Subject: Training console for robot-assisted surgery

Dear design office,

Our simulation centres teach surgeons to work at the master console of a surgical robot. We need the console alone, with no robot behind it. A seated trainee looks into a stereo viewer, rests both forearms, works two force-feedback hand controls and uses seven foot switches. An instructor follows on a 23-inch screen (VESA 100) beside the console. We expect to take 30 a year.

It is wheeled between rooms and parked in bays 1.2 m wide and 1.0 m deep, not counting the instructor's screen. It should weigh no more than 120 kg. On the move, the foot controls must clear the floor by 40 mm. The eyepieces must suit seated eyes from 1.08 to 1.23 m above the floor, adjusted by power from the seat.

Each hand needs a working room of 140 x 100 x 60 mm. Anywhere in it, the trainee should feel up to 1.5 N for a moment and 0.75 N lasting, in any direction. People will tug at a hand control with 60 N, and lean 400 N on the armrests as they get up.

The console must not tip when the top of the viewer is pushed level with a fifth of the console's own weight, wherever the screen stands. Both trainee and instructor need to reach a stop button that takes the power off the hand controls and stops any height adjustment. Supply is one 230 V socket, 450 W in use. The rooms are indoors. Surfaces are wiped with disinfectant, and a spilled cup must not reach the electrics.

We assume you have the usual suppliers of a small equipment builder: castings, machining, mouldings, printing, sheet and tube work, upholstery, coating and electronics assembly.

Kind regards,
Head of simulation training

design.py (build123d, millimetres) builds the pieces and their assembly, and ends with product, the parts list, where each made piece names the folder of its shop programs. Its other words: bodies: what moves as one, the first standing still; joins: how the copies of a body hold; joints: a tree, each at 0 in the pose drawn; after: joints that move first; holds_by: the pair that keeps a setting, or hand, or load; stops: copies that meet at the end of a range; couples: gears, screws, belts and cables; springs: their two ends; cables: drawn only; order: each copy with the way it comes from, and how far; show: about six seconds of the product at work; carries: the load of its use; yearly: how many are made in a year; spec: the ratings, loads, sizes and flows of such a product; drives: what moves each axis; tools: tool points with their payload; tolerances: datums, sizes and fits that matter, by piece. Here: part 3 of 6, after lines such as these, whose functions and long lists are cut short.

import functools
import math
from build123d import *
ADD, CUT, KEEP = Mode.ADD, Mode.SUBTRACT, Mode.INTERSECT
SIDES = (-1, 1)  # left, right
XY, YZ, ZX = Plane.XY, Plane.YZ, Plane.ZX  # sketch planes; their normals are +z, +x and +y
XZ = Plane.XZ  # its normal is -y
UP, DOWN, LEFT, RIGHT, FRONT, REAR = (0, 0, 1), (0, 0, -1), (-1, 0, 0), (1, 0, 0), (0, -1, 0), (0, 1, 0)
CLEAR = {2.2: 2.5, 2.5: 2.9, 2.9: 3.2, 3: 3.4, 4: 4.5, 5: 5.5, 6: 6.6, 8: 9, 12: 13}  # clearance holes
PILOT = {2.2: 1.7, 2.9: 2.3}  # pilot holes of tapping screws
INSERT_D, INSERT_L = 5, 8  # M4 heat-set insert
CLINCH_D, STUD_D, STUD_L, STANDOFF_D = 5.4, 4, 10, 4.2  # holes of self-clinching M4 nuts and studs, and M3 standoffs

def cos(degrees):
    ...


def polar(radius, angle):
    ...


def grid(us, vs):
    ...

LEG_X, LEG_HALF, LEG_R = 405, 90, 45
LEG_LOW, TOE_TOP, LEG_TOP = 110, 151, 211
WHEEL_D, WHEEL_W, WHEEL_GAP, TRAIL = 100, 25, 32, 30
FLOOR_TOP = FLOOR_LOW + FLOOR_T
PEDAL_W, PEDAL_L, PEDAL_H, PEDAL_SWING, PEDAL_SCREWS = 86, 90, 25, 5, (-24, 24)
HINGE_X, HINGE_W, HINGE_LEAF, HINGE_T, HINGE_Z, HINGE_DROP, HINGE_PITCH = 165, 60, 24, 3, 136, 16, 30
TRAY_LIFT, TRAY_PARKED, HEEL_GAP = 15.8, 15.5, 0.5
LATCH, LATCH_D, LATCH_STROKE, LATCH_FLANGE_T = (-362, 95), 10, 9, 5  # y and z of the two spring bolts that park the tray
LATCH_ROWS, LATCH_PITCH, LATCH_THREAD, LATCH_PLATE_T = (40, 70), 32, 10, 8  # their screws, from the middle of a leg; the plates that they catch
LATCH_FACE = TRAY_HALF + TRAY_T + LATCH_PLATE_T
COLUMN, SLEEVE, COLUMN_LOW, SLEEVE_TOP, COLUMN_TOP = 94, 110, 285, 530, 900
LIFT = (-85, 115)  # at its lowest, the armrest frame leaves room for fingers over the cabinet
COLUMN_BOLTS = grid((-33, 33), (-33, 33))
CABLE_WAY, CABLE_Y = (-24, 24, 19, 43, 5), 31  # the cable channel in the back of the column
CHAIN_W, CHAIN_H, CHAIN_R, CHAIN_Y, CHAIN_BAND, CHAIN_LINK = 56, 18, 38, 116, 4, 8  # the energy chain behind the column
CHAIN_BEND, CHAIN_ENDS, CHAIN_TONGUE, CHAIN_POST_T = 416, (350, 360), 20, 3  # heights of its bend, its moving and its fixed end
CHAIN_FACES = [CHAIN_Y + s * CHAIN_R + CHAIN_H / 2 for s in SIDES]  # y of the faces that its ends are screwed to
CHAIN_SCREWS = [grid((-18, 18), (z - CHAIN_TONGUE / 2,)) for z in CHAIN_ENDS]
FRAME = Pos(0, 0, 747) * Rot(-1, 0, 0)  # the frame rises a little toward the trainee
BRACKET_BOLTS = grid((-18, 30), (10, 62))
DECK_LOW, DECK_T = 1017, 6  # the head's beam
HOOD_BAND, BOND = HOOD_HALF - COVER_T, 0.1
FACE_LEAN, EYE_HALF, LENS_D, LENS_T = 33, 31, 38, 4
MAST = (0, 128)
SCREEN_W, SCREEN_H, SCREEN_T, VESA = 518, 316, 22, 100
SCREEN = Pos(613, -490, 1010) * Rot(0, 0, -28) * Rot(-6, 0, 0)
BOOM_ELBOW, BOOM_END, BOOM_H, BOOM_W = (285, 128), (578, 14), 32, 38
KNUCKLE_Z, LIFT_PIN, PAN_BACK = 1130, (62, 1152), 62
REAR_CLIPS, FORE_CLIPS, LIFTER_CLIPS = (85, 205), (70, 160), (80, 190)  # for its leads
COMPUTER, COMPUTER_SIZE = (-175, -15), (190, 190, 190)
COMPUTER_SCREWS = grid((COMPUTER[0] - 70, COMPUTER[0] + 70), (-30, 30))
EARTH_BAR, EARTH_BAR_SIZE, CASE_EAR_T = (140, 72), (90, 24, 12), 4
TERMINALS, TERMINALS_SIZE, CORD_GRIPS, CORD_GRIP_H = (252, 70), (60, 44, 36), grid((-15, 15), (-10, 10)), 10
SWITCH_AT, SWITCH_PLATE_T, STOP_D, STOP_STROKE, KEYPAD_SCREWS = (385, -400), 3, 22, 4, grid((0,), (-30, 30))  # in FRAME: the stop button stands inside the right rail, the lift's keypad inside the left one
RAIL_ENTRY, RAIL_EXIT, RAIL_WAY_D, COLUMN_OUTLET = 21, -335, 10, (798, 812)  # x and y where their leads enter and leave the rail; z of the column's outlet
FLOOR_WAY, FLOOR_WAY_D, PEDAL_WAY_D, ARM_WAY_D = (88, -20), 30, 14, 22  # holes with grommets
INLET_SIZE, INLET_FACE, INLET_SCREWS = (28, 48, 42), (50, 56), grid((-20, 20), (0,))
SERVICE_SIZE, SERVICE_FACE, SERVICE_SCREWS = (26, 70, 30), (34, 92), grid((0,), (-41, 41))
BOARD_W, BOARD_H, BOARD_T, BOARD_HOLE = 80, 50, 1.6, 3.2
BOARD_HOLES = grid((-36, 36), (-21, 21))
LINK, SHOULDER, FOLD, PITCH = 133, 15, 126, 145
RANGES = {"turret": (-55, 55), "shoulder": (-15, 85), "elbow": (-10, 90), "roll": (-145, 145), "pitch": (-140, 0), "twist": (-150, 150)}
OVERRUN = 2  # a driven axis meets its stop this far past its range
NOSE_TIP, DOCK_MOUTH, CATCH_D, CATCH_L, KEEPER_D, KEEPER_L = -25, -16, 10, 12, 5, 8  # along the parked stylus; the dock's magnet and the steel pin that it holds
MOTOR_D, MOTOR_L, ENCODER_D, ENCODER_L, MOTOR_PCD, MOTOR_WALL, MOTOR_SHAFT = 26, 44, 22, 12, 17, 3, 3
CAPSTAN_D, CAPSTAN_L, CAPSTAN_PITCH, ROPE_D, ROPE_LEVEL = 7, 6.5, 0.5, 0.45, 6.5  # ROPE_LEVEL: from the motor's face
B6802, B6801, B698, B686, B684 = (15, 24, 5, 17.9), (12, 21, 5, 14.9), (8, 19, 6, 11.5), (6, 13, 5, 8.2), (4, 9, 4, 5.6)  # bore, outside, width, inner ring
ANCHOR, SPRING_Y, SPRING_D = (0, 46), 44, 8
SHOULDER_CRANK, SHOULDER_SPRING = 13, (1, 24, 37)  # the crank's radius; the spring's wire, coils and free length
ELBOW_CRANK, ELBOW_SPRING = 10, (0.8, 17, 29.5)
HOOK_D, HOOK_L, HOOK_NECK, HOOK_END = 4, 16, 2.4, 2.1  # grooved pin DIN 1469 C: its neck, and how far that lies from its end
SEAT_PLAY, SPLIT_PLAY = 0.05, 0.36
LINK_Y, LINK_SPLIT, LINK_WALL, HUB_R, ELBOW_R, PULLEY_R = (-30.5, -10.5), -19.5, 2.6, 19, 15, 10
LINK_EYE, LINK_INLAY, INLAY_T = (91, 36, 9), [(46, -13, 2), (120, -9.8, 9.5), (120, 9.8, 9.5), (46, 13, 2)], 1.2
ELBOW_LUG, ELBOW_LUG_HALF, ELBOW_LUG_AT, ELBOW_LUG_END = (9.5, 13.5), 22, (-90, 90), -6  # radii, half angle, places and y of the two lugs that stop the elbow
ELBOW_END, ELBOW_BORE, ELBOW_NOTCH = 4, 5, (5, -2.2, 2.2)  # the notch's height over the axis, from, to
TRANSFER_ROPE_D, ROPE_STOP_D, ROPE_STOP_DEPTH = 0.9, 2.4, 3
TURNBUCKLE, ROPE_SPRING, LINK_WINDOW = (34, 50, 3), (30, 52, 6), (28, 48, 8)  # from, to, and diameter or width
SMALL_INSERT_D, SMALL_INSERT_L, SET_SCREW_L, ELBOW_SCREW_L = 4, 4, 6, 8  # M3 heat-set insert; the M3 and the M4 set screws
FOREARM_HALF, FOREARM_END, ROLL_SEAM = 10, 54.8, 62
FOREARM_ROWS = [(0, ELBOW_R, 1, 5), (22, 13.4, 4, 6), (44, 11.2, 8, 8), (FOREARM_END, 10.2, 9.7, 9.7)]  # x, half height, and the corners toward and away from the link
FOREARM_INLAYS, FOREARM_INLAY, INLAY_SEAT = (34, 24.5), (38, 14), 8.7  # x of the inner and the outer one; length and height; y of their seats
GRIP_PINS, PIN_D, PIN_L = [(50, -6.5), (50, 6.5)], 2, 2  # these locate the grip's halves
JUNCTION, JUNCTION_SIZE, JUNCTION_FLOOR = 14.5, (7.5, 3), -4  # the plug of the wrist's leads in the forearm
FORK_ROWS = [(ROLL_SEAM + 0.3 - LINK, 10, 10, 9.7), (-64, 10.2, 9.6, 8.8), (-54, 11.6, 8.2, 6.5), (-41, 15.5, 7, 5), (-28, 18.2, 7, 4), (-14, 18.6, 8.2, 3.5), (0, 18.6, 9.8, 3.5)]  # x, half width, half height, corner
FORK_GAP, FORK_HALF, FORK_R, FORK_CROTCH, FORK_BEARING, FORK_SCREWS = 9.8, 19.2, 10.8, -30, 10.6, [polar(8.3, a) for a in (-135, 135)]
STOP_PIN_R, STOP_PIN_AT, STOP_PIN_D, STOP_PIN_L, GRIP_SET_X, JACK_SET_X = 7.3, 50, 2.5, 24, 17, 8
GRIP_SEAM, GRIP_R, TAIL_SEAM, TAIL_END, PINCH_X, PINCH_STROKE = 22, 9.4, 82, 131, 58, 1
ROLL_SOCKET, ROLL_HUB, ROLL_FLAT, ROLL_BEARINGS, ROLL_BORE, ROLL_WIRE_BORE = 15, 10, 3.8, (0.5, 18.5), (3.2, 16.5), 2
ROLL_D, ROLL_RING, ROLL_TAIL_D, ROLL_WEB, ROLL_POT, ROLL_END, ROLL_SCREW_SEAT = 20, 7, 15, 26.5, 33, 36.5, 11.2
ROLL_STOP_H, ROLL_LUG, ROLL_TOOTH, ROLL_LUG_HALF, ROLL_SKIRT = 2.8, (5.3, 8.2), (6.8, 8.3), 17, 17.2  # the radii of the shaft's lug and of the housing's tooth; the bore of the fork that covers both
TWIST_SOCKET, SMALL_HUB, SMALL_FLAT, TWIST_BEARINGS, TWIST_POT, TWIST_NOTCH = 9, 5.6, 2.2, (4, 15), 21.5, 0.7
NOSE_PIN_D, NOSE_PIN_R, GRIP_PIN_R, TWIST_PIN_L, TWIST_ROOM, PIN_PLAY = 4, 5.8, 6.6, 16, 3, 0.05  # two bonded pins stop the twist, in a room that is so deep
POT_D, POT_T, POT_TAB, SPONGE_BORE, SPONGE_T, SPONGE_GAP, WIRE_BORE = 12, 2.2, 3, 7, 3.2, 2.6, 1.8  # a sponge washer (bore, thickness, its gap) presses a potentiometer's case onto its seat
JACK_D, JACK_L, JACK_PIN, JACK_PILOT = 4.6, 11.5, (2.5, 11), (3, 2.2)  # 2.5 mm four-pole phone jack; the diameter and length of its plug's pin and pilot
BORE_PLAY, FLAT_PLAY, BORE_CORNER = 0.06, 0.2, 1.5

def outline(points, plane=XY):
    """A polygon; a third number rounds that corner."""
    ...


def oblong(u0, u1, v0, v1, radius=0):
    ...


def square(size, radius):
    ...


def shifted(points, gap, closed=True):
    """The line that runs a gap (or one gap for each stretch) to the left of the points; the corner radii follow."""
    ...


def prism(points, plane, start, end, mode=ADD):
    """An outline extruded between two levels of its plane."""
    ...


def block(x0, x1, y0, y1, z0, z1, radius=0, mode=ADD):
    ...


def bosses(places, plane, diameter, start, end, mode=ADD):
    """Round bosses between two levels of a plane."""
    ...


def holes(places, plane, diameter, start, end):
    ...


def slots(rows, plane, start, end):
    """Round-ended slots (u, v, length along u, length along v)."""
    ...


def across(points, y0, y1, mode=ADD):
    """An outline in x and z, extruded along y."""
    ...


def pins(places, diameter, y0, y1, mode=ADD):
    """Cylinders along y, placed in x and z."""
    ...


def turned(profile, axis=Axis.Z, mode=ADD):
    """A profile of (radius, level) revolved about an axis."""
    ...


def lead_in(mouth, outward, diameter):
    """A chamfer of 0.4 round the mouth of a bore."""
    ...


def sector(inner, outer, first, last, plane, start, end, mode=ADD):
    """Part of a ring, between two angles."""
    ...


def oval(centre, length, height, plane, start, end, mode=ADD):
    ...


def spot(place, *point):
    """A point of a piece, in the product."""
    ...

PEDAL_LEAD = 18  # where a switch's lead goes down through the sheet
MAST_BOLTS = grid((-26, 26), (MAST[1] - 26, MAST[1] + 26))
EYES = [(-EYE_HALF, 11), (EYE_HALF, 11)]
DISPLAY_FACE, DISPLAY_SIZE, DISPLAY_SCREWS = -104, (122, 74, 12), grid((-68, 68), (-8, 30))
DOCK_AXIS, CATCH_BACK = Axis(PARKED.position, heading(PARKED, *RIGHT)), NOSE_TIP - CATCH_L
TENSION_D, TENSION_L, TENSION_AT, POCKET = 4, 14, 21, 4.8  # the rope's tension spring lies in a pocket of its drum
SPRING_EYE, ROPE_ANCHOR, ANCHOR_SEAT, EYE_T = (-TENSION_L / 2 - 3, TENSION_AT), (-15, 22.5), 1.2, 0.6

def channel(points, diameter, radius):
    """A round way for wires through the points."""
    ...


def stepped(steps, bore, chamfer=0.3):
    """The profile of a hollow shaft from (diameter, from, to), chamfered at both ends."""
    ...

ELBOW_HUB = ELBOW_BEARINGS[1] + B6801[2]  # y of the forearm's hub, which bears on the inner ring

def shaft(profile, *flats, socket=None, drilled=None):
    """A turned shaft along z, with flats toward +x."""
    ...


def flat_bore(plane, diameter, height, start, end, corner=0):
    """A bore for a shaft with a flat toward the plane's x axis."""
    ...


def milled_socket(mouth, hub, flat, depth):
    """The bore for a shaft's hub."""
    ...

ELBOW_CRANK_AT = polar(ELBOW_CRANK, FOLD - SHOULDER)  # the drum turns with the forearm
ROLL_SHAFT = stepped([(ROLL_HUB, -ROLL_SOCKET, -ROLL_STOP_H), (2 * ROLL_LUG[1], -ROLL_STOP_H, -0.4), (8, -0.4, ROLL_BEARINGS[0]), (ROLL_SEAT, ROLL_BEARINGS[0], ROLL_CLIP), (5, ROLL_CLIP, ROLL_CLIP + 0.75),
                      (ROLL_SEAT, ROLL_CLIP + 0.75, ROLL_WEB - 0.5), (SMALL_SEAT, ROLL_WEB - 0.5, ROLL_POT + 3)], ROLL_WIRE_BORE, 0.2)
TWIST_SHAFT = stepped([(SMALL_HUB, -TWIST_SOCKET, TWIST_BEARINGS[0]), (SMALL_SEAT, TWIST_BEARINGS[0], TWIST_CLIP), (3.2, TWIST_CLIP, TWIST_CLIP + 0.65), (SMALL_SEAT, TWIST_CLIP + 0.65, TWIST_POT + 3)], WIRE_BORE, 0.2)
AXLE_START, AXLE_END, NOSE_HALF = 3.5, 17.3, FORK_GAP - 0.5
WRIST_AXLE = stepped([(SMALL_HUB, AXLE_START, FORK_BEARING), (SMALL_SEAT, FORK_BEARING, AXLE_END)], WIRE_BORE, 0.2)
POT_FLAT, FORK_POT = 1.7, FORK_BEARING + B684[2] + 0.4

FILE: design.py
ROLL_FLATS = [(ROLL_FLAT, -ROLL_SOCKET, -ROLL_STOP_H - 0.2), (POT_FLAT, ROLL_POT - 0.5, ROLL_POT + 3)]
TWIST_FLATS = [(SMALL_FLAT, -TWIST_SOCKET, 0), (SMALL_FLAT - TWIST_NOTCH, GRIP_SET_X - GRIP_SEAM - 1.6, GRIP_SET_X - GRIP_SEAM + 1.6), (POT_FLAT, TWIST_POT - 0.5, TWIST_POT + 3)]
AXLE_FLATS = [(SMALL_FLAT, AXLE_START, 9.6), (POT_FLAT, FORK_POT - 0.2, AXLE_END)]
ROLL_TOOTH_HALF, ROLL_SCREW = 180 - RANGES["roll"][1] - ROLL_LUG_HALF, (ROLL_WEB + ROLL_POT) / 2
# The frames of the fork's roll joint and of the grip's twist joint lie on their seams, with z pointing into the housing.
FOREARM_JOINT, GRIP_JOINT = Plane((ROLL_SEAM, 0, 0), UP, LEFT), Plane((GRIP_SEAM, 0, 0), UP, RIGHT)
ROLL_HOUSING = stepped([(2 * ROLL_TOOTH[1], -ROLL_STOP_H, 0), (ROLL_D, 0, ROLL_RING), (ROLL_TAIL_D, ROLL_RING, ROLL_END)], 4.6)
ROLL_BEARING_BORE = [(2 * ROLL_TOOTH[0], -ROLL_STOP_H), (2 * ROLL_TOOTH[0], 0), (B686[1] + 0.03, 0.3), (B686[1] + 0.03, ROLL_BEARINGS[1] + B686[2]), (11.6, ROLL_BEARINGS[1] + B686[2]), (11.6, ROLL_WEB)]
ROLL_POT_BORE = [(POT_D + 0.7, ROLL_END), (POT_D + 0.1, ROLL_END - 0.3), (POT_D + 0.1, ROLL_POT)]  # both as (diameter, level), from the mouth to the floor


@functools.cache
def make_roll_shaft():
    """60 N at the wrist put 290 N on its front bearing, which is rated 440 N at rest, and 225 MPa into it. 60 N on the pinch button turn its lug against the stop with 3.5 N m,
    and bend the lug with 280 MPa.."""
    bore, end = ROLL_BORE
    blank = shaft(ROLL_SHAFT, *ROLL_FLATS, drilled=[(0, -ROLL_SOCKET), (bore / 2, -ROLL_SOCKET), (bore / 2, end), (0, end + 0.3 * bore)])
    with BuildPart() as part:
        add(blank)
        sector(ROLL_LUG[0], ROLL_LUG[1] + 1, ROLL_LUG_HALF - 180, 180 - ROLL_LUG_HALF, XY, -ROLL_STOP_H, 0, CUT)
        fillet(part.edges().filter_by(Axis.Z).filter_by(lambda edge: -ROLL_LUG[0] < edge.center().X < -ROLL_HUB / 2), BORE_CORNER)
    return part.part


@functools.cache
def make_roll_housing():
    """It holds the roll's bearings and potentiometer, and its tooth stops the roll: 3.5 N m press that with 140 MPa.
    With one screw out and the plug parted, the whole wrist draws out of the forearm, and the potentiometer and the wires lie open."""
    with BuildPart() as housing:
        turned(ROLL_HOUSING)
        for bore in (ROLL_BEARING_BORE, ROLL_POT_BORE):
            turned([(0, bore[0][1]), *((d / 2, z) for d, z in bore), (0, bore[-1][1])], mode=CUT)
        sector(ROLL_TOOTH[0] - 1, ROLL_TOOTH[1] + 1, ROLL_TOOTH_HALF, 360 - ROLL_TOOTH_HALF, XY, -ROLL_STOP_H, 0, CUT)
        block(0, ROLL_TAIL_D, -POT_TAB / 2 - 0.1, POT_TAB / 2 + 0.1, ROLL_POT, ROLL_END, mode=CUT)
        holes([(0, ROLL_SCREW)], YZ, 4, -ROLL_TAIL_D, ROLL_TAIL_D)  # M4
    return housing.part


@functools.cache
def make_twist_shaft():
    """The set screw's tip stands in a notch of its flat, so that the grip can't be pulled off."""
    pilot, floor = JACK_PILOT[0] + 0.05, JACK_PILOT[1] - TWIST_SOCKET
    return shaft(TWIST_SHAFT, *TWIST_FLATS, drilled=[(0, -TWIST_SOCKET), (pilot / 2, -TWIST_SOCKET), (pilot / 2, floor), (0, floor + 0.3 * pilot)])


@functools.cache
def make_wrist_axle():
    return shaft(WRIST_AXLE, *AXLE_FLATS)


def pot_room(plane, start, end):
    holes([(0, 0)], plane, POT_D + 0.3, start, end)
    prism(oblong(0, POT_D / 2 + 1.2, -POT_TAB / 2 - 0.15, POT_TAB / 2 + 0.15), plane, start, end, CUT)


def sections(rows):
    return [outline(oblong(-wide, wide, -high, high, corner), YZ.offset(x)) for x, wide, high, corner in rows]


FOREARM_FLOOR = ROLL_SEAM - ROLL_POT - POT_T - SPONGE_GAP  # x of the floor of the roll housing's bore

@functools.cache
def make_forearm():
    """A set screw holds it on the elbow's shaft, where 60 N at the wrist press its bore with 20 MPa. Its bores."""
    half, (_, high, near, far), roof, screw = FOREARM_HALF, FOREARM_ROWS[0], 7.4, ROLL_SEAM - ROLL_SCREW
    low, up = (end + s * OVERRUN - FOLD for s, end in zip(SIDES, RANGES["elbow"]))
    with BuildPart() as forearm:
        loft([outline([(-half, -h, a), (half, -h, b), (half, h, b), (-half, h, a)], YZ.offset(x)) for x, h, a, b in FOREARM_ROWS])
        revolve(outline([(-half, 0), (half, 0), (half, high, far), (-half, high, near)], YZ), Axis((0, 0, 0), FRONT), 180)
        pins([(0, 0)], 14.5, ELBOW_HUB, -half)
        pins([(0, 0)], B6801[0] + SEAT_PLAY, ELBOW_HUB, ELBOW_END + 0.5, CUT)
        lead_in((0, ELBOW_HUB, 0), FRONT, B6801[0] + SEAT_PLAY)
        for at in ELBOW_LUG_AT:  # their ends stop the elbow
            sector(ELBOW_LUG[0] - 0.3, ELBOW_LUG[1] + 0.3, at - ELBOW_LUG_HALF + low, at + ELBOW_LUG_HALF + up, XZ, -ELBOW_LUG_END - 0.4, half + 1, CUT)
        holes([(0, 0)], XY, INSERT_D, 0, high)
        across(oblong(-4, JUNCTION, -4, 4, 2), ELBOW_END, roof, CUT)  # the lead's way to its plug
        across(oblong(JUNCTION - 5.5, JUNCTION + 7.5, -4, 4, 1), JUNCTION_FLOOR, half, CUT)  # the plug's room, under the outer inlay
        prism(square(8, 1), YZ, JUNCTION, FOREARM_FLOOR, CUT)
        holes([(0, 0)], YZ, ROLL_TAIL_D + SEAT_PLAY, FOREARM_FLOOR, FOREARM_END)
        lead_in((FOREARM_END, 0, 0), RIGHT, ROLL_TAIL_D + SEAT_PLAY)
        turned([(0, 0), (CLEAR[4] / 2, 0), (CLEAR[4] / 2, ROLL_SCREW_SEAT - 2.25), (4.6, ROLL_SCREW_SEAT + 0.1), (4.6, high), (0, high)], Axis((screw, 0, 0), UP), CUT)  # ISO 10642 M4
        for s, x in zip(SIDES, FOREARM_INLAYS):
            oval((x, 0), *(size + 0.4 for size in FOREARM_INLAY), XZ, *sorted((-s * INLAY_SEAT, -s * (half + 1))), CUT)
    return forearm.part


@functools.cache
def make_forearm_inlay():
    with BuildPart() as inlay:
        oval((0, 0), *FOREARM_INLAY, XZ, -INLAY_T / 2, INLAY_T / 2)
    return inlay.part


FORK_CAP_T, FORK_CAP_ROOM, CHANNEL_D = 2.2, FORK_POT + POT_T + SPONGE_GAP - FORK_HALF, 2.6
FORK_WAY = [(ROLL_SEAM - LINK + ROLL_SOCKET - 1, 0), (-53, 0), (-29, 15), (-5, 16.4)]  # x and y of the wires' channel in each prong
FORK_SOCKET = Plane((ROLL_SEAM - LINK + ROLL_STOP_H + 0.4, 0, 0), UP, LEFT)
FORK_SOCKET_L = ROLL_SOCKET - ROLL_STOP_H - 0.4


@functools.cache
def make_fork():
    """Drawn about the middle of the wrist."""
    reach = math.degrees(math.asin(STOP_PIN_D / 2 / STOP_PIN_R))
    with BuildPart() as fork:
        loft(sections(FORK_ROWS))
        turned([(0, -FORK_HALF), (FORK_R, -FORK_HALF, 0.5), (FORK_R, FORK_HALF, 0.5), (0, FORK_HALF)], Axis.Y)
        prism([(FORK_CROTCH - FORK_GAP, -FORK_GAP, FORK_GAP - 1), (20, -FORK_GAP), (20, FORK_GAP), (FORK_CROTCH - FORK_GAP, FORK_GAP, FORK_GAP - 1)], XY, -20, 20, CUT)
        holes([(0, 0)], FORK_SOCKET, ROLL_SKIRT, 0, 5)  # a skirt over the roll's stop
        milled_socket(FORK_SOCKET, ROLL_HUB, ROLL_FLAT, FORK_SOCKET_L)
        pins([(0, 0)], 7.6, -FORK_HALF, FORK_HALF, CUT)
        for s in SIDES:
            pins([(0, 0)], B684[1] + SEAT_PLAY, *sorted((s * FORK_BEARING, s * FORK_HALF)), CUT)
            pins([(0, 0)], POT_D + 0.3, *sorted((s * FORK_POT, s * FORK_HALF)), CUT)
            pins(FORK_SCREWS, PILOT[2.2], *sorted((s * (FORK_HALF - 6), s * FORK_HALF)), CUT)
            channel([(x, s * y) for x, y in FORK_WAY[s > 0:]], CHANNEL_D + s * 0.2, 8)
        pot_room(ZX, FORK_POT, FORK_HALF)
        low, high = RANGES["pitch"]
        room, at = STOP_PIN_D / 2 + 0.25, STOP_PIN_AT - PITCH  # slots in both prongs, whose ends stop the pitch
        sector(STOP_PIN_R - room, STOP_PIN_R + room, at - high - reach, at - low + reach, XZ, -STOP_PIN_L / 2 - 0.6, FORK_HALF, CUT)
    return fork.part


@functools.cache
def make_fork_cap():
    """Screwed on. Under one lies the pitch's potentiometer."""
    with BuildPart() as cap:
        turned([(0, 0), (FORK_R, 0), (FORK_R, FORK_CAP_T, 0.4), (0, FORK_CAP_T)])
        holes([(0, 0)], XY, POT_D + 0.6, 0, FORK_CAP_ROOM)
        holes(FORK_SCREWS, XY, CLEAR[2.2], 0, FORK_CAP_T)
    return cap.part


def spindle(points, first, last):
    """A body of revolution along x, its skin a smooth line through (x, radius)."""
    with BuildSketch() as half:
        with BuildLine():
            Spline(*points)
            Polyline(points[-1], (last, 0), (first, 0), points[0])
        make_face()
    revolve(half.sketch, Axis.X)


NOSE_END, JACK_FLOOR = GRIP_SEAM - 0.3, GRIP_SEAM - TWIST_SOCKET - JACK_L
NOSE_SOCKETS = [(Plane((NOSE_END, 0, 0), UP, RIGHT), TWIST_SOCKET - 0.3), *((Plane((0, s * NOSE_HALF, 0), UP, (0, s, 0)), NOSE_HALF - AXLE_START) for s in SIDES)]  # mouth and depth
# y of the twist's stop pins in the nose and in the right grip half, and the x where each starts. 2 N m bend the thinner one with 630 MPa, and press its hole with 43 MPa.
NOSE_PIN, GRIP_PIN = (-NOSE_PIN_R, NOSE_END + TWIST_ROOM - TWIST_PIN_L), (GRIP_PIN_R, GRIP_SEAM)


@functools.cache
def make_nose():
    """Its bores are."""
    with BuildPart() as nose:
        spindle([(NOSE_TIP, 3.8), (-20, 5.6), (-8, 8.4), (6, 9.3), (NOSE_END, GRIP_R)], NOSE_TIP, NOSE_END)
        pins([(0, 0)], 10.5, -NOSE_HALF, NOSE_HALF)
        for mouth, depth in NOSE_SOCKETS:
            milled_socket(mouth, SMALL_HUB, SMALL_FLAT, depth)
        pins([(JACK_FLOOR - 2, 0)], 4, -AXLE_START, AXLE_START, CUT)  # the wires' way
        holes([(0, 0)], YZ, 3, 0, JACK_FLOOR)
        holes([(0, 0)], YZ, JACK_D + BORE_PLAY, JACK_FLOOR, NOSE_END)  # the jack stands on this bore's floor, in line with the shaft
        holes([(0, 0)], YZ, KEEPER_D + 2 * BOND, NOSE_TIP, NOSE_TIP + KEEPER_L)
        pins([polar(STOP_PIN_R, STOP_PIN_AT)], STOP_PIN_D + BOND, -FORK_GAP, FORK_GAP, CUT)
        holes([(NOSE_PIN[0], 0)], YZ, NOSE_PIN_D + PIN_PLAY, NOSE_PIN[1], NOSE_END)
        holes([(GRIP_SET_X, 0)], XY, SMALL_INSERT_D, 0, GRIP_R)  # one set screw lets the grip go, and one the jack
        holes([(JACK_SET_X, 0)], XY, SMALL_INSERT_D, -GRIP_R, 0)
    return nose.part


GRIP_SKIN = [(GRIP_SEAM, GRIP_R), (42, 9.5), (62, 10.1), (TAIL_SEAM, 9.9)]
TAIL_SPIGOT = (7.4, 10)  # radius and length


@functools.cache
def grip_half():
    with BuildPart() as half:
        spindle(GRIP_SKIN, GRIP_SEAM, TAIL_SEAM)
        bosses([(0, 0)], YZ, 2 * TAIL_SPIGOT[0], TAIL_SEAM, TAIL_SEAM + TAIL_SPIGOT[1])
        holes([(0, 0)], GRIP_JOINT, 2 * GRIP_PIN_R + STOP_PIN_D + 0.6, 0, TWIST_ROOM)  # the rooms of the stop pins, the bonded bearings and the bonded potentiometer
        holes([(0, 0)], GRIP_JOINT, 7.6, 0, TWIST_POT + 6)
        for z in TWIST_BEARINGS:
            holes([(0, 0)], GRIP_JOINT, B684[1] + SPLIT_PLAY, z - 0.2, z + B684[2] + 0.2)
        pot_room(GRIP_JOINT, TWIST_POT - 0.2, TWIST_POT + POT_T + 0.2)
        holes([(0, 0)], YZ, 11.6, PINCH_X + 6, TAIL_SEAM + TAIL_SPIGOT[1])
        holes([(0, 0)], YZ, 7, GRIP_SEAM + TWIST_POT + 5, PINCH_X + 6)
        block(PINCH_X - 4.1, PINCH_X + 4.1, -4.1, 4.1, -7.1, 2.1, mode=CUT)  # the pinch switch
        holes([(PINCH_X, 0)], XY, 6.8, -12, 0)
        split(bisect_by=ZX.offset(BOND / 2))
    return half.part


@functools.cache
def make_right_grip_half():
    blank = grip_half()
    with BuildPart() as half:
        add(blank)
        pins(GRIP_PINS[:1], PIN_D + 0.3, 0, PIN_L + 0.4, CUT)
        slots([(*GRIP_PINS[1], PIN_D + 0.3, PIN_D + 0.9)], XZ, -PIN_L - 0.4, 0)
        holes([(GRIP_PIN[0], 0)], YZ, STOP_PIN_D + PIN_PLAY, GRIP_SEAM, GRIP_PIN[1] + TWIST_PIN_L)
    return half.part


@functools.cache
def make_left_grip_half():
    blank = grip_half().mirror(XZ)
    with BuildPart() as half:
        add(blank)
        pins(GRIP_PINS, PIN_D, -BOND / 2, PIN_L)
    return half.part


@functools.cache
def make_grip_tail():
    """Bonded over both halves of the grip, which is changed as a whole."""
    with BuildPart() as tail:
        spindle([GRIP_SKIN[-1], (98, 8.8), (114, 6.2), (TAIL_END - 1, 2)], TAIL_SEAM, TAIL_END)
        turned([(0, TAIL_SEAM), (TAIL_SPIGOT[0] + 0.1, TAIL_SEAM), (TAIL_SPIGOT[0] + 0.1, TAIL_SEAM + TAIL_SPIGOT[1] + 0.5), (4.4, 114), (0, 119)], Axis.X, CUT)
    return tail.part


# ---------------------------------------------------------------- standard parts
def hexagon(flats):
    return [polar(flats / 2 / cos(30), a) for a in range(0, 360, 60)]


@functools.cache
def cap_screw(d, length):
    """ISO 4762"""
    head, key = {2.5: (4.5, 2), 4: (7, 3), 5: (8.5, 4), 6: (10, 5), 8: (13, 6)}[d]
    with BuildPart() as screw:
        turned([(0, -length), (0.38 * d, -length), (d / 2, 0.12 * d - length), (d / 2, 0), (head / 2, 0), (head / 2, 0.9 * d), (head / 2 - 0.08 * d, d), (0, d)])
        prism(hexagon(key), XY, 0.45 * d, d, CUT)
    return screw.part


@functools.cache
def button_screw(d, length):
    """ISO 7380"""
    head, key, high = 1.9 * d if d < 6 else 1.75 * d, {3: 2, 4: 2.5, 5: 3, 8: 5}[d], 0.55 * d
    with BuildPart() as screw:
        turned([(0, -length), (0.38 * d, -length), (d / 2, 0.12 * d - length), (d / 2, 0), (head / 2, 0), (head / 2, 0.15 * high), (0.43 * head, 0.5 * high), (0.24 * head, high), (0, high)])
        prism(hexagon(key), XY, 0.4 * high, high, CUT)
    return screw.part


@functools.cache
def tapping_screw(d, length):
    with BuildPart() as screw:
        turned([(0, -length), (0.1 * d, -length), (d / 2, 0.8 * d - length), (d / 2, 0), (0.95 * d, 0), (0.95 * d, 0.48 * d), (0.63 * d, 0.83 * d), (0, 0.83 * d)])
    return screw.part


@functools.cache
def ring(bore, outside, start, end):
    with BuildPart() as part:
        turned(oblong(bore / 2, outside / 2, start, end))
    return part.part


def inner_ring(bearing):
    return ring(bearing[0], bearing[3], 0, bearing[2])


def outer_ring(bearing):
    return ring(bearing[3] + 0.1, bearing[1], 0, bearing[2])


@functools.cache
def nut(d, flats, height):
    with BuildPart() as part:
        prism(hexagon(flats), XY, 0, height)
        holes([(0, 0)], XY, d, 0, height)
    return part.part


@functools.cache
def e_clip(groove, outside, thickness):
    """DIN 6799, open toward +x"""
    with BuildPart() as clip:
        turned(oblong(groove / 2, outside / 2, 0, thickness))
        block(0, outside, -0.42 * groove, 0.42 * groove, 0, thickness, mode=CUT)
    return clip.part


@functools.cache
def dowel(d, length):
    """ISO 2338"""
    with BuildPart() as pin:
        bosses([(0, 0)], XY, d, 0, length)
        chamfer(pin.edges().filter_by(GeomType.CIRCLE), d / 10)
    return pin.part


@functools.cache
def make_hook_pin():
    """DIN 1469 C; the middle of its neck lies on z = 0."""
    r, neck, low = HOOK_D / 2, HOOK_NECK / 2, HOOK_END - HOOK_L
    with BuildPart() as pin:
        turned([(0, low), (r - 0.4, low), (r, low + 0.6), (r, -0.7), (neck, -0.7), (neck, 0.7), (r, 0.7), (r, HOOK_END - 0.5), (neck, HOOK_END), (0, HOOK_END)])
    return pin.part


@functools.cache
def set_screw(d, length):
    """ISO 4026"""
    with BuildPart() as screw:
        turned([(0, -length), (0.38 * d, -length), (d / 2, 0.12 * d - length), (d / 2, 0), (0, 0)])
        prism(hexagon(d / 2), XY, -0.7 * d, 0, CUT)
    return screw.part


@functools.cache
def countersunk_screw(d, length):
    """ISO 10642"""
    with BuildPart() as screw:
        turned([(0, -length), (0.4 * d, -length), (d / 2, 0.1 * d - length), (d / 2, -0.62 * d), (1.12 * d, 0), (0, 0)])
        prism(hexagon(0.625 * d), XY, -0.4 * d, 0, CUT)
    return screw.part


@functools.cache
def make_stud():
    """Self-clinching, its head flush with the sheet."""
    with BuildPart() as stud:
        turned([(0, 0), (STUD_D / 2, 0), (STUD_D / 2, STUD_L - 0.5), (STUD_D / 2 - 0.5, STUD_L), (0, STUD_L)])
    return stud.part


@functools.cache
def make_clinch_nut():
    with BuildPart() as part:
        turned([(2, -0.9), (2.7, -0.9), (2.7, 0), (3.95, 0), (3.95, 2), (2, 2)])
    return part.part


LOCK_WASHER_T, LUG_T, LUG_BARREL = 0.6, 0.8, (6, 14, 2.3)


@functools.cache
def make_earth_lug():
    """Crimped ring terminal for M4.."""
    start, end, radius = LUG_BARREL
    with BuildPart() as lug:
        bosses([(0, 0)], XY, 8, 0, LUG_T)
        block(0, start + 2, -1.5, 1.5, 0, LUG_T)
        bosses([(0, radius + 0.2)], YZ, 2 * radius, start, end)
        holes([(0, 0)], XY, 4.3, 0, LUG_T)
    return lug.part


@functools.cache
def grommet(hole, wall):
    """Its rim lies under z = 0.."""
    bore, neck, rim = hole / 2 - 2.5, hole / 2, hole / 2 + 2.5
    with BuildPart() as part:
        turned([(bore, -2), (rim, -2, 1.2), (rim, 0), (neck, 0), (neck, wall), (neck + 1, wall), (neck - 0.5, wall + 2), (bore, wall + 2)])
    return part.part


@functools.cache
def make_cable_clamp():
    """Stuck on by its back."""
    with BuildPart() as clamp:
        across([(-26, 0), (26, 0), (26, 16, 4), (-26, 16, 4)], -8, 8)
        across(oblong(-23, 23, 2, 13.5, 2), -8, 8, CUT)
    return clamp.part


def make_lens_ring():
    with BuildPart() as o_ring:
        Torus(LENS_D / 2 - 1, 1)
    return o_ring.part


def make_lens():
    with BuildPart() as lens:
        turned([(0, 0), (LENS_D / 2, 0), (LENS_D / 2, LENS_T), (LENS_D / 2 - 2, LENS_T), (0, LENS_T + 1.5)])
    return lens.part


# ---------------------------------------------------------------- bought units of the arms
def make_motor():
    """The case with its encoder; its face lies on z = 0 and the shaft points up."""
    with BuildPart() as motor:
        turned([(1.55, 2), (5, 2), (5, 0), (MOTOR_D / 2, 0), (MOTOR_D / 2, -MOTOR_L), (ENCODER_D / 2, -MOTOR_L), (ENCODER_D / 2, -MOTOR_L - ENCODER_L), (0, -MOTOR_L - ENCODER_L),
                (0, -MOTOR_L - 6.1), (1.55, -MOTOR_L - 6.1), (1.55, -37.9), (9.5, -37.9), (9.5, -7.9), (1.55, -7.9)])
        holes([(0, s * MOTOR_PCD / 2) for s in SIDES], XY, 2.5, -5, 0)
    return motor.part


@functools.cache
def make_motor_rotor():
    r = MOTOR_SHAFT / 2
    with BuildPart() as rotor:
        turned([(0, -MOTOR_L - 6), (r, -MOTOR_L - 6), (r, -37.8), (9, -37.8), (9, -8), (r, -8), (r, ROPE_LEVEL + CAPSTAN_L / 2), (0, ROPE_LEVEL + CAPSTAN_L / 2)])
    return rotor.part


@functools.cache
def rope(big, small, distance, crossed, d=ROPE_D):
    """A rope round a wheel at the origin and one on the x axis, as one closed loop; its wraps and crimped ends are left out."""
    slant = math.degrees(math.acos((big + small + d if crossed else big - small) / distance))
    way = -1 if crossed else 1
    with BuildPart() as loop:
        sector(big, big + d, slant, 360 - slant, XY, -d / 2, d / 2)
        sector(small, small + d, *((slant - 180, 180 - slant) if crossed else (-slant, slant)), XY.shift_origin((distance, 0, 0)), -d / 2, d / 2)
        for s in SIDES:
            near = [polar(r, s * slant) for r in (big, big + d)]
            far = [(distance + u, v) for u, v in (polar(way * r, s * slant) for r in (small + d, small)[::way])]
            prism(near + far, XY, -d / 2, d / 2)
    return loop.part


@functools.cache
def make_transfer_rope():
    """A crimped stop sits in each pulley. The turnbuckle in the lower span draws the spring in the upper one out by 6 mm, to 78 N: the lower span stays taut up to 0.82 N m,
    and up to 0.75 after 0.5 mm of bedding-in or warmth. The motor's peak and the elbow's spring send 0.44 + 0.14 N m through it.."""
    loop = rope(PULLEY_R, PULLEY_R, LINK, False, TRANSFER_ROPE_D)
    with BuildPart() as whole:
        add(loop)
        for s, (start, end, diameter) in zip(SIDES, (TURNBUCKLE, ROPE_SPRING)):
            bosses([(s * (PULLEY_R + TRANSFER_ROPE_D / 2), 0)], YZ, diameter, start, end)
    return whole.part


@functools.cache
def make_pot_case():
    with BuildPart() as case:
        turned([(3.25, 0), (POT_D / 2, 0), (POT_D / 2, POT_T), (3.25, POT_T), (3.25, 1.65), (4.05, 1.65), (4.05, 0.55), (3.25, 0.55)])
        block(POT_D / 2 - 1, POT_D / 2 + 1, -POT_TAB / 2, POT_TAB / 2, 0, POT_T)
    return case.part


@functools.cache
def make_pot_rotor():
    with BuildPart() as rotor:
        turned([(0, 0), (3.2, 0), (3.2, 0.6), (4, 0.6), (4, 1.6), (3.2, 1.6), (3.2, POT_T), (0, POT_T)])
        flat_bore(XY, 4.04, POT_FLAT + 0.02, 0, POT_T)
    return rotor.part


@functools.cache
def make_dock_catch():
    with BuildPart() as catch:
        bosses([(0, 0)], YZ, CATCH_D, CATCH_BACK, NOSE_TIP)
    return catch.part


@functools.cache
def make_grip_plug():
    """Its four contacts are rings, so it mates at any angle."""
    (pin, reach), (pilot, deep) = JACK_PIN, JACK_PILOT
    with BuildPart() as plug:
        turned([(0, -reach), (pin / 2 - 0.7, -reach), (pin / 2, 1 - reach), (pin / 2, 0), (pilot / 2, 0), (pilot / 2, deep), (0, deep)])
    return plug.part


@functools.cache
def make_grip_socket():
    """Its mouth lies on z = 0."""
    r, reach = JACK_PIN[0] / 2 + 0.03, JACK_PIN[1] + 0.1
    with BuildPart() as socket:
        turned([(0, -JACK_L), (JACK_D / 2, -JACK_L), (JACK_D / 2, 0), (r + 0.4, 0), (r, -0.4), (r, -reach), (0, -reach)])
    return socket.part


def junction(inset, y0, y1, mode=ADD):
    wide, high = (size / 2 - inset for size in JUNCTION_SIZE)
    across(oblong(JUNCTION - wide, JUNCTION + wide, -high, high), JUNCTION_FLOOR + y0, JUNCTION_FLOOR + y1, mode)


@functools.cache
def make_wrist_socket():
    with BuildPart() as socket:
        junction(0, 0, 5)
        junction(0.5, 2, 5, CUT)
    return socket.part


@functools.cache
def make_wrist_plug():
    with BuildPart() as plug:
        junction(0, 5, 10.5)
        junction(0.49, 2, 5)  # it stays in by friction
    return plug.part


def make_pinch_switch():
    with BuildPart() as case:
        block(-4, 4, -4, 4, -7, 2)
        holes([(0, 0)], XY, 6.1, -5, -3 + PINCH_STROKE)
        holes([(0, 0)], XY, 4.1, -7, -5)
    return case.part


def make_pinch_button():
    with BuildPart() as button:
        turned([(0, -3), (3, -3), (3, -5), (2, -5), (2, -8.5), (3, -8.5), (3, -11.8, 1), (0, -11.8)])
    return button.part


@functools.cache
def make_board():
    with BuildPart() as board:
        block(-BOARD_W / 2, BOARD_W / 2, -BOARD_H / 2, BOARD_H / 2, 0, BOARD_T)
        holes(BOARD_HOLES, XY, BOARD_HOLE, 0, BOARD_T)
    return board.part


def make_driver_board():
    """Three bridges that limit their motor's current and report it."""
    return make_board()


def make_control_board():
    """A USB controller with encoder, current, sensor and switch inputs."""
    return make_board()


def make_pedal_board():
    """A USB controller with a plug for each foot switch."""
    return make_board()


def strung(crank, y, wire):
    """The two ends of a spring that is hooked onto an anchor's pin and a crank's."""
    start, end = (Vector(x, y, z) for x, z in (ANCHOR, crank))
    hook = (end - start).normalized() * (HOOK_NECK / 2 + wire)
    return start - hook, end + hook


SHOULDER_CRANK_AT = polar(SHOULDER_CRANK, -SHOULDER)
SPRING_ENDS = [strung(SHOULDER_CRANK_AT, -SPRING_Y, SHOULDER_SPRING[0]), strung(ELBOW_CRANK_AT, SPRING_Y, ELBOW_SPRING[0])]
SPRING_LENGTHS = [round((end - start).length, 2) for start, end in SPRING_ENDS]


def hooked_spring(wire, length):
    """Its coils are drawn as a tube and its hooks as closed loops."""
    loop = SPRING_D / 2
    with BuildPart() as spring:
        bosses([(0, 0)], XY, SPRING_D, SPRING_D - 2, length - SPRING_D + 2)
        holes([(0, 0)], XY, SPRING_D - 2 * wire, 0, length)
        for z in (loop, length - loop):
            pins([(0, z)], SPRING_D, -wire / 2, wire / 2)
            pins([(0, z)], SPRING_D - 2 * wire, -wire, wire, CUT)
    return spring.part


def make_balance_spring():
    return hooked_spring(SHOULDER_SPRING[0], SPRING_LENGTHS[0])


def make_elbow_spring():
    return hooked_spring(ELBOW_SPRING[0], SPRING_LENGTHS[1])


@functools.cache
def make_tension_spring():
    """Drawn as a tube in its pocket, with only the eye that is screwed down."""
    middle, end, r = (TENSION_AT, TENSION_D / 2 - POCKET), TENSION_L / 2, TENSION_D / 2
    with BuildPart() as spring:
        bosses([middle], YZ, 2 * r, -end, end)
        holes([middle], YZ, 2 * r - 2 * EYE_T, -end, end)
        bosses([SPRING_EYE], XY, 2 * r - 0.4, -ANCHOR_SEAT - EYE_T, -ANCHOR_SEAT)
        block(SPRING_EYE[0], -end + 0.6, TENSION_AT + 0.8, TENSION_AT + 1.4, -ANCHOR_SEAT - EYE_T, -ANCHOR_SEAT)
        holes([SPRING_EYE], XY, 2 * r - 0.4 - 2 * EYE_T, -POCKET, 0)
    return spring.part


# ---------------------------------------------------------------- bought units of the console
CASTOR_NECK = LEG_LOW - 6


@functools.cache
def make_castor_stem():
    with BuildPart() as stem:
        turned([(0, 58), (8, 58), (8, 62), (6, 62), (6, CASTOR_NECK), (6, LEG_LOW + 20), (0, LEG_LOW + 20)])
        prism(hexagon(24), XY, CASTOR_NECK, LEG_LOW)
    return stem.part


@functools.cache
def make_castor_body():
    """With the brake lever; it trails toward +x."""
    half, axle = WHEEL_GAP / 2 - 0.1, (TRAIL, WHEEL_D / 2)
    with BuildPart() as body:
        pins([axle], WHEEL_D - 8, -half, half)
        bosses([(0, 0)], XY, 2 * half - 1, 45, CASTOR_NECK)
        across([(0, 60), (TRAIL + 20, 60), (TRAIL + 20, 92), (0, CASTOR_NECK - 2)], 1 - half, half - 1)
        prism([(TRAIL + 51, -29, 2), (TRAIL + 69, -21, 18), (TRAIL + 69, 21, 18), (TRAIL + 51, 29, 2)], XY, 59, 66)
        fillet([edge for edge in body.edges(Select.LAST).filter_by(Plane.XY) if (edge @ 0.5).X > TRAIL + 50], 1.8)
        across([(TRAIL + 30, 50), (TRAIL + 46, 50), (TRAIL + 56, 61), (TRAIL + 56, 64), (TRAIL + 45, 69, 14), (TRAIL + 36, 82), (TRAIL + 30, 82)], 2 - half, half - 2)
        turned([(0, 57.9), (8.1, 57.9), (8.1, 62.1), (6.05, 62.1), (6.05, CASTOR_NECK), (0, CASTOR_NECK)], mode=CUT)
        pins([axle], 10.1, -half, half, CUT)
    return body.part


@functools.cache
def make_castor_wheels():
    inner, outer, r = WHEEL_GAP / 2, WHEEL_GAP / 2 + WHEEL_W, WHEEL_D / 2
    side = [(5, inner), (r, inner, 3), (r, outer - 3, 7), (r - 9, outer - 3), (r - 11, outer - 2), (19, outer), (18, outer - 1), (16, outer + 1), (0, outer + 2)]
    with BuildPart() as wheels:
        turned([*((p[0], -p[1], *p[2:]) for p in reversed(side)), *side], Axis.Y)
    return wheels.part


COLUMN_FOOT, TROUGH_T, COLUMN_EDGE, COLUMN_LINE = 15, 3, 4, 36  # its corners are bevelled, and a line runs down beside each
COLUMN_HOLES = [spot(FRAME, 0, y, z)[1:] for y, z in BRACKET_BOLTS]


def make_column_sleeve():
    """The fixed tube, slotted for the cable trough; the worm gearmotor and lead screw on its axis aren't drawn."""
    low, high = COLUMN_LOW + LIFT[0], COLUMN_LOW + COLUMN_FOOT + LIFT[1]
    with BuildPart() as sleeve:
        prism(square(SLEEVE, 8), XY, FLOOR_TOP, SLEEVE_TOP)
        prism(square(COLUMN + 7.2, 6), XY, low, high, CUT)
        prism(square(COLUMN + 0.2, 4), XY, high, SLEEVE_TOP, CUT)
        across(oblong(-CHAIN_W / 2 - 1, CHAIN_W / 2 + 1, low, CHAIN_ENDS[0] + LIFT[1] + 1), 0, SLEEVE, CUT)
        holes(COLUMN_BOLTS, XY, 8, FLOOR_TOP, low)
    return sleeve.part


def make_column_tube():
    """A wall parts its cable channel from the lead screw; a trough on its foot leads the cables from the channel to the energy chain."""
    half, inner = CHAIN_W / 2, CABLE_WAY[1]
    with BuildPart() as tube:
        prism(square(COLUMN, 0), XY, COLUMN_LOW, COLUMN_TOP)
        chamfer(tube.edges().filter_by(Axis.Z), COLUMN_EDGE)
        holes(grid((-COLUMN / 2, COLUMN / 2), (-COLUMN_LINE, COLUMN_LINE)), XY, 2, COLUMN_LOW, COLUMN_TOP)
        prism(square(COLUMN + 7, 6), XY, COLUMN_LOW, COLUMN_LOW + COLUMN_FOOT)
        block(-half, half, COLUMN / 2, CHAIN_FACES[0] + TROUGH_T, COLUMN_LOW, CHAIN_ENDS[0])
        block(-COLUMN / 2 + 10, COLUMN / 2 - 10, -COLUMN / 2 + 4, CABLE_WAY[2] - 3, COLUMN_LOW, COLUMN_TOP - 16, mode=CUT)
        block(-COLUMN / 2 + 10, COLUMN / 2 - 10, *CABLE_WAY[2:4], COLUMN_LOW + TROUGH_T, COLUMN_TOP - 16, mode=CUT)
        block(-inner, inner, CABLE_Y, CHAIN_FACES[0], COLUMN_LOW + TROUGH_T, CHAIN_ENDS[0], mode=CUT)
        prism(oblong(*CABLE_WAY), XY, COLUMN_TOP - 16, COLUMN_TOP, CUT)
        holes(COLUMN_BOLTS, XY, 8, COLUMN_TOP - 16, COLUMN_TOP)
        holes(COLUMN_HOLES, YZ, 8, -COLUMN / 2, COLUMN / 2)
        across(oblong(-RAIL_ENTRY - 6, RAIL_ENTRY + 6, *COLUMN_OUTLET, 6), CABLE_Y, COLUMN / 2, CUT)
        pins(CHAIN_SCREWS[0], CLEAR[4], CHAIN_FACES[0], CHAIN_FACES[0] + TROUGH_T, CUT)
    return tube.part


def chain_end(k):
    """The energy chain's first link, with the tongue that it is screwed on by."""
    y, face, end = CHAIN_Y + SIDES[k] * CHAIN_R, CHAIN_FACES[k], CHAIN_ENDS[k]
    with BuildPart() as link:
        block(-CHAIN_W / 2, CHAIN_W / 2, y - CHAIN_H / 2, face, end, end + CHAIN_LINK)
        block(CHAIN_BAND - CHAIN_W / 2, CHAIN_W / 2 - CHAIN_BAND, y - CHAIN_H / 2 + 3, face - 3, end, end + CHAIN_LINK, mode=CUT)
        across(oblong(-23.5, 23.5, end - CHAIN_TONGUE, end), face - 5, face)
        pins(CHAIN_SCREWS[k], 4, face - 5, face, CUT)  # brass inserts
    return link.part


def make_chain_moving_end():
    return chain_end(0)


def make_chain_fixed_end():
    return chain_end(1)


LATCH_L, LATCH_SCREWS = 82, grid([LATCH_FACE - LEG_X + x for x in LATCH_ROWS], [s * LATCH_PITCH / 2 for s in SIDES])


@functools.cache
def make_latch_body():
    """Spring bolt with a flange; its pin points along z, to the latch plate's face at z = 0."""
    up, screws = LEG_LOW - LATCH[1], [(y, z) for z, y in LATCH_SCREWS]
    with BuildPart() as body:
        bosses([(0, 0)], XY, 2 * LATCH_D, -LATCH_L, -2)
        block(0, up, -7, 7, -LATCH_L, -28)
        prism(oblong(-LATCH_PITCH / 2 - 7, LATCH_PITCH / 2 + 7, -LATCH_L, -28, 4), YZ, up - LATCH_FLANGE_T, up)
        holes([(0, 0)], XY, LATCH_D + 0.1, -LATCH_L, 0)
        holes([(0, 0)], XY, 14.2, -34 - LATCH_STROKE, -30)
        holes(screws, YZ, CLEAR[5], up - LATCH_FLANGE_T, up)
    return body.part


@functools.cache
def make_latch_pin():
    r, tip, knob = LATCH_D / 2, LATCH_PLATE_T - 1, -LATCH_L - 1
    with BuildPart() as pin:
        turned([(0, tip), (r - 1, tip), (r, tip - 1), (r, -30), (7, -30), (7, -34), (r, -34), (r, knob), (8, knob), (8, knob - 9), (12.5, knob - 12), (12.5, knob - 21, 3), (0, knob - 21)])
    return pin.part


PEDAL_PIN = (PEDAL_L / 2 - 9, 8)  # y and z
PEDAL_FLOOR = 6


@functools.cache
def make_pedal_base():
    half, front = PEDAL_W / 2 - 3.2, -PEDAL_L / 2 + 4
    with BuildPart() as base:
        block(-half, half, front, PEDAL_L / 2 - 5, 0, PEDAL_FLOOR, 4)
        prism([(front, 0), (front + 6, 0), (front + 6, 12), (front, 12)], YZ, -half + 4, half - 4)
        bosses([PEDAL_PIN], YZ, 8, -half, half)
        bosses([PEDAL_PIN], YZ, 4, -half - 2, half + 2)
        holes([(x, 0) for x in PEDAL_SCREWS], XY, 4, 0, PEDAL_FLOOR)  # brass inserts
        holes([(0, PEDAL_LEAD)], XY, PEDAL_WAY_D + 4, 0, 2.5)  # its lead leaves here
    return base.part

@functools.cache
def make_pedal_cap():
    half, front, rear = PEDAL_W / 2, -PEDAL_L / 2, PEDAL_L / 2
    skin = [(front, 9), (rear, 3), (rear, PEDAL_H - 7, 6), (front + 14, PEDAL_H + 2, 14), (front, PEDAL_H - 6, 3)]
    with BuildPart() as cap:
        prism(skin, YZ, -half, half)
        fillet(cap.faces().filter_by(Axis.X).edges().filter_by(lambda e: e.center().Z > 9), 2)
        prism(shifted(skin, [-1, 2.5, 2.5, 2.5, 2.5]), YZ, 3.1 - half, half - 3.1, CUT)
        holes([PEDAL_PIN], YZ, 4.1, -half + 1, half - 1)
        tread = Plane((0, *skin[3][:2]), RIGHT, (0, skin[3][1] - skin[2][1], skin[2][0] - skin[3][0]))
        prism(oblong(11 - half, half - 11, 9, 68, 3), tread, -0.8, 1, CUT)  # a framed field of ribs
        for along in range(14, 64, 7):
            prism([(along - 1.8, -1), (along + 1.8, -1), (along + 0.8, 0.4), (along - 0.8, 0.4)], Plane(tread.origin, tread.y_dir, RIGHT), 13 - half, half - 13)
    return cap.part


def make_hinge_plate():
    """Stands over the pin, which lies on the x axis."""
    with BuildPart() as plate:
        block(-HINGE_W / 2, HINGE_W / 2, 0, HINGE_T, HINGE_T + 0.5, HINGE_LEAF)
        for s in SIDES:
            start, end = sorted((s * 10.1, s * HINGE_W / 2))
            bosses([(0, 0)], YZ, 2 * HINGE_T - 0.2, start, end)
            block(start, end, 0, HINGE_T, 0, HINGE_LEAF)
        bosses([(0, 0)], YZ, 3, -HINGE_W / 2, HINGE_W / 2)
        pins([(s * HINGE_PITCH / 2, HINGE_DROP) for s in SIDES], CLEAR[5], 0, HINGE_T, CUT)
    return plate.part


def make_hinge_leaf():
    """Its heel meets the cross tube only where the floor dips: the skids take the feet's load."""
    with BuildPart() as leaf:
        block(-HINGE_W / 2, HINGE_W / 2, -HINGE_T, 0, -HINGE_LEAF, -HINGE_T - 0.5)
        bosses([(0, 0)], YZ, 2 * HINGE_T - 0.2, -10, 10)
        block(-10, 10, -HINGE_T, 0, -HINGE_LEAF, 0)
        block(-8, 8, 0, HINGE_T - HEEL_GAP, -HINGE_DROP, -8)
        holes([(0, 0)], YZ, 3.1, -10, 10)
        pins([(s * HINGE_PITCH / 2, -HINGE_DROP) for s in SIDES], CLEAR[4], -HINGE_T, 0, CUT)
    return leaf.part


def cased(size, ears=0):
    """A closed case that stands on z = 0, with an ear at each end."""
    x, y, z = size
    with BuildPart() as case:
        block(-x / 2, x / 2, -y / 2, y / 2, 0, z, 4)
        chamfer(case.faces().sort_by(Axis.Z)[-1].edges(), 2)
        if ears:
            block(-x / 2 - 2 * ears, x / 2 + 2 * ears, -y / 4, y / 4, 0, CASE_EAR_T, 3)
            holes([(s * (x / 2 + ears), 0) for s in SIDES], XY, CLEAR[4], 0, CASE_EAR_T)
    return case.part


def make_computer():
    case = cased(COMPUTER_SIZE)
    with BuildPart() as computer:
        add(case)
        holes([(x - COMPUTER[0], y - COMPUTER[1]) for x, y in COMPUTER_SCREWS], XY, 4, 0, 10)
        slots([(u, 0, 6, 120) for u in range(-60, 61, 15)], XY, COMPUTER_SIZE[2] - 3, COMPUTER_SIZE[2])
    return computer.part


def make_terminal_box():
    """A cord grip holds each of its four cords."""
    case, top = cased(TERMINALS_SIZE, 8), TERMINALS_SIZE[2]
    with BuildPart() as box:
        add(case)
        bosses(CORD_GRIPS, XY, 15, top, top + CORD_GRIP_H)
        holes(CORD_GRIPS, XY, 6.2, top, top + CORD_GRIP_H)
    return box.part


def make_keypad():
    case = cased((44, 26, 10), 8)
    with BuildPart() as keypad:
        add(case)
        bosses([(-10, 0), (10, 0)], XY, 13, 10, 12)
    return keypad.part


def make_stop_switch():
    """The panel's face is z = 0; the contacts lie in its sealed barrel."""
    with BuildPart() as switch:
        turned([(0, -24), (10, -24), (10, -12), (STOP_D / 2, -12), (STOP_D / 2, 0), (15, 0), (15, 14, 2), (6.05, 14), (6.05, 10), (8.1, 10), (8.1, 6 - STOP_STROKE), (0, 6 - STOP_STROKE)])
    return switch.part


def make_stop_button():
    with BuildPart() as button:
        turned([(0, 6), (8, 6), (8, 10), (6, 10), (6, 19), (20, 22), (20, 31, 4), (0, 34)])
    return button.part


def make_service_panel():
    """The computer's power button, two USB sockets and its network socket; the panel's face is z = 0."""
    wide, high, deep = SERVICE_SIZE
    with BuildPart() as service:
        block(-wide / 2, wide / 2, -high / 2, high / 2, -deep, 0, 2)
        block(*(s * size / 2 for size in SERVICE_FACE for s in SIDES), 0, 3, 4)
        bosses([(0, 24)], XY, 12, 3, 4)
        for x in (-5, 5):
            block(x - 3, x + 3, -4.5, 8.5, -9, 3, mode=CUT)
        block(-6, 6, -27, -15, -13, 3, mode=CUT)
        holes(SERVICE_SCREWS, XY, CLEAR[3], 0, 3)
    return service.part


def make_fan():
    with BuildPart() as fan:
        prism(square(120, 6), XY, 0, 25)
        holes([(0, 0)], XY, 116, 3, 25)
        for angle in range(0, 360, 90):
            sector(22, 57, angle + 4, angle + 86, XY, 0, 3, CUT)
        bosses([(0, 0)], XY, 42, 0, 23)
        holes(grid((-52.5, 52.5), (-52.5, 52.5)), XY, 4, 0, 25)
    return fan.part


def make_inlet():
    """IEC 60320 C14, with switch, fuses and filter; the panel's face is z = 0."""
    wide, high, deep = INLET_SIZE
    with BuildPart() as inlet:
        block(-wide / 2, wide / 2, -high / 2, high / 2, -deep, 0, 2)
        block(*(s * size / 2 for size in INLET_FACE for s in SIDES), 0, 3, 5)
        block(-9, 9, 7, 21, 3, 6, 1)
        block(-12, 12, -21, -4, -14, 3, 3, CUT)
        holes(INLET_SCREWS, XY, CLEAR[3], 0, 3)
    return inlet.part


def make_display():
    eye, (wide, high, deep) = EYES[0][1], DISPLAY_SIZE
    with BuildPart() as display:
        block(-wide / 2, wide / 2, eye - high / 2, eye + high / 2, -deep, 0, 2)
        block(-74, 74, eye - 26, eye + 26, -2, 0, 3)
        holes(DISPLAY_SCREWS, XY, CLEAR[2.9], -2, 0)
    return display.part


VESA_HOLES, VESA_Y = grid((-VESA / 2, VESA / 2), (-VESA / 2, VESA / 2)), SCREEN_T + 16


def make_monitor():
    """Its face lies on y = 0; VESA 100 on its back."""
    with BuildPart() as monitor:
        across(oblong(-SCREEN_W / 2, SCREEN_W / 2, -SCREEN_H / 2, SCREEN_H / 2, 2), 0, SCREEN_T)
        loft([outline(oblong(-w, w, -h, h, 12), XZ.offset(-y)) for w, h, y in ((200, 120, SCREEN_T), (150, 90, VESA_Y))])
        across(PICTURE, 0, 1, CUT)
        across(shifted(PICTURE, -4.5), 1, 3, CUT)
        pins(VESA_HOLES, 4, VESA_Y - 12, VESA_Y, CUT)
    return monitor.part


PICTURE = oblong(9 - SCREEN_W / 2, SCREEN_W / 2 - 9, 17 - SCREEN_H / 2, SCREEN_H / 2 - 8)


def make_monitor_glass():
    with BuildPart() as glass:
        across(shifted(PICTURE, -3), 1.4, 3)
    return glass.part


# The monitor arm: a mast, two booms, a knuckle, a gas-spring link, a wrist and the VESA head
def aimed(a, b, z):
    return Pos(*a[:2], z) * Rot(0, 0, math.degrees(math.atan2(b[1] - a[1], b[0] - a[0])))


PAN = spot(SCREEN, 0, VESA_Y + PAN_BACK, 0)
BOOM_Z = (DECK_LOW + 20, DECK_LOW + 20 + BOOM_H)
REAR_BOOM, FORE_BOOM, KNUCKLE = aimed(MAST, BOOM_ELBOW, BOOM_Z[0]), aimed(BOOM_ELBOW, BOOM_END, BOOM_Z[1]), aimed(BOOM_END, PAN, 0)
PAN_REACH = math.dist(BOOM_END, PAN[:2])
TILT_PIN = (PAN_REACH - 42, PAN[2] + 6)
# The arm's stops are set so that the monitor stays beside the console, and never gets behind it. For the left side, the mast is bolted on the other way round and the stops are set in mirror image.
MONITOR_RANGES = {"swing": (-7, 5), "fold": (-40, 5), "swivel": (-8, 35), "rise": (-15, 35), "tilt": (-20, 20), "pan": (-20, 100)}


def pivot(plane):
    """A captive pin with a stop peg, standing on the plane."""
    bosses([(0, 0)], plane, 14, 0, 14)
    bosses([(0, 0)], plane, 18, 14, 17)
    sector(10, 14, -10, 10, plane, 0, 4)


def pivot_seat(plane, swing):
    """The room for a pivot, in the part that turns through that range."""
    holes([(0, 0)], plane, 14.1, 0, 14)
    holes([(0, 0)], plane, 18.2, 13.9, 17.1)
    sector(9.8, 14.2, -10 - swing[1], 10 - swing[0], plane, 0, 4.2, CUT)


def lead_clips(places, face):
    """Sprung clips on a face of a boom, for leads that run along its x axis."""
    section = Plane(face.origin, face.y_dir, face.x_dir)
    for u in places:
        prism([(-9, -1), (9, -1), (9, 11.5, 4), (-9, 11.5, 4)], section, u - 5, u + 5)
        prism(oblong(-7, 7, 1.5, 9.5, 2.5), section, u - 5, u + 5, CUT)


def pivot_screw(at, face, size):
    """The sunk head of a pivot's screw, with its hexagon socket."""
    pins([at], size, face - 1, face + 2, CUT)
    pins([at], size - 4, face + 0.5, face + 2)
    across([(at[0] + u, at[1] + v) for u, v in hexagon(size / 3)], face, face + 4, CUT)


def seen_from(place, plane):
    """A plane of the product in a piece's own coordinates."""
    return Plane(place.inverse() * plane.location)


PIVOTS = {"swing": Plane((*MAST, BOOM_Z[0])), "fold": Plane((*BOOM_ELBOW, BOOM_Z[1])), "swivel": Plane((*BOOM_END, KNUCKLE_Z)),
          "rise": Plane(KNUCKLE * Plane((LIFT_PIN[0], 9, LIFT_PIN[1]), RIGHT, FRONT).location),
          "tilt": Plane(KNUCKLE * Plane((TILT_PIN[0], -9, TILT_PIN[1]), RIGHT, REAR).location), "pan": Plane((*PAN[:2], PAN[2] - 10))}


def make_monitor_mast():
    with BuildPart() as mast:
        block(-36, 36, MAST[1] - 36, MAST[1] + 36, DECK_LOW, DECK_LOW + 6, 6)
        bosses([MAST], XY, 44, DECK_LOW, BOOM_Z[0])
        pivot(PIVOTS["swing"])
        holes(MAST_BOLTS, XY, CLEAR[6], DECK_LOW, DECK_LOW + 6)
    return mast.part


def make_rear_boom():
    with BuildPart() as boom:
        block(-BOOM_W / 2, math.dist(MAST, BOOM_ELBOW) + BOOM_W / 2, -BOOM_W / 2, BOOM_W / 2, 0, BOOM_H, BOOM_W / 2 - 1)
        pivot_seat(seen_from(REAR_BOOM, PIVOTS["swing"]), MONITOR_RANGES["swing"])
        pivot(seen_from(REAR_BOOM, PIVOTS["fold"]))
        lead_clips(REAR_CLIPS, XY.offset(BOOM_H))
    return boom.part
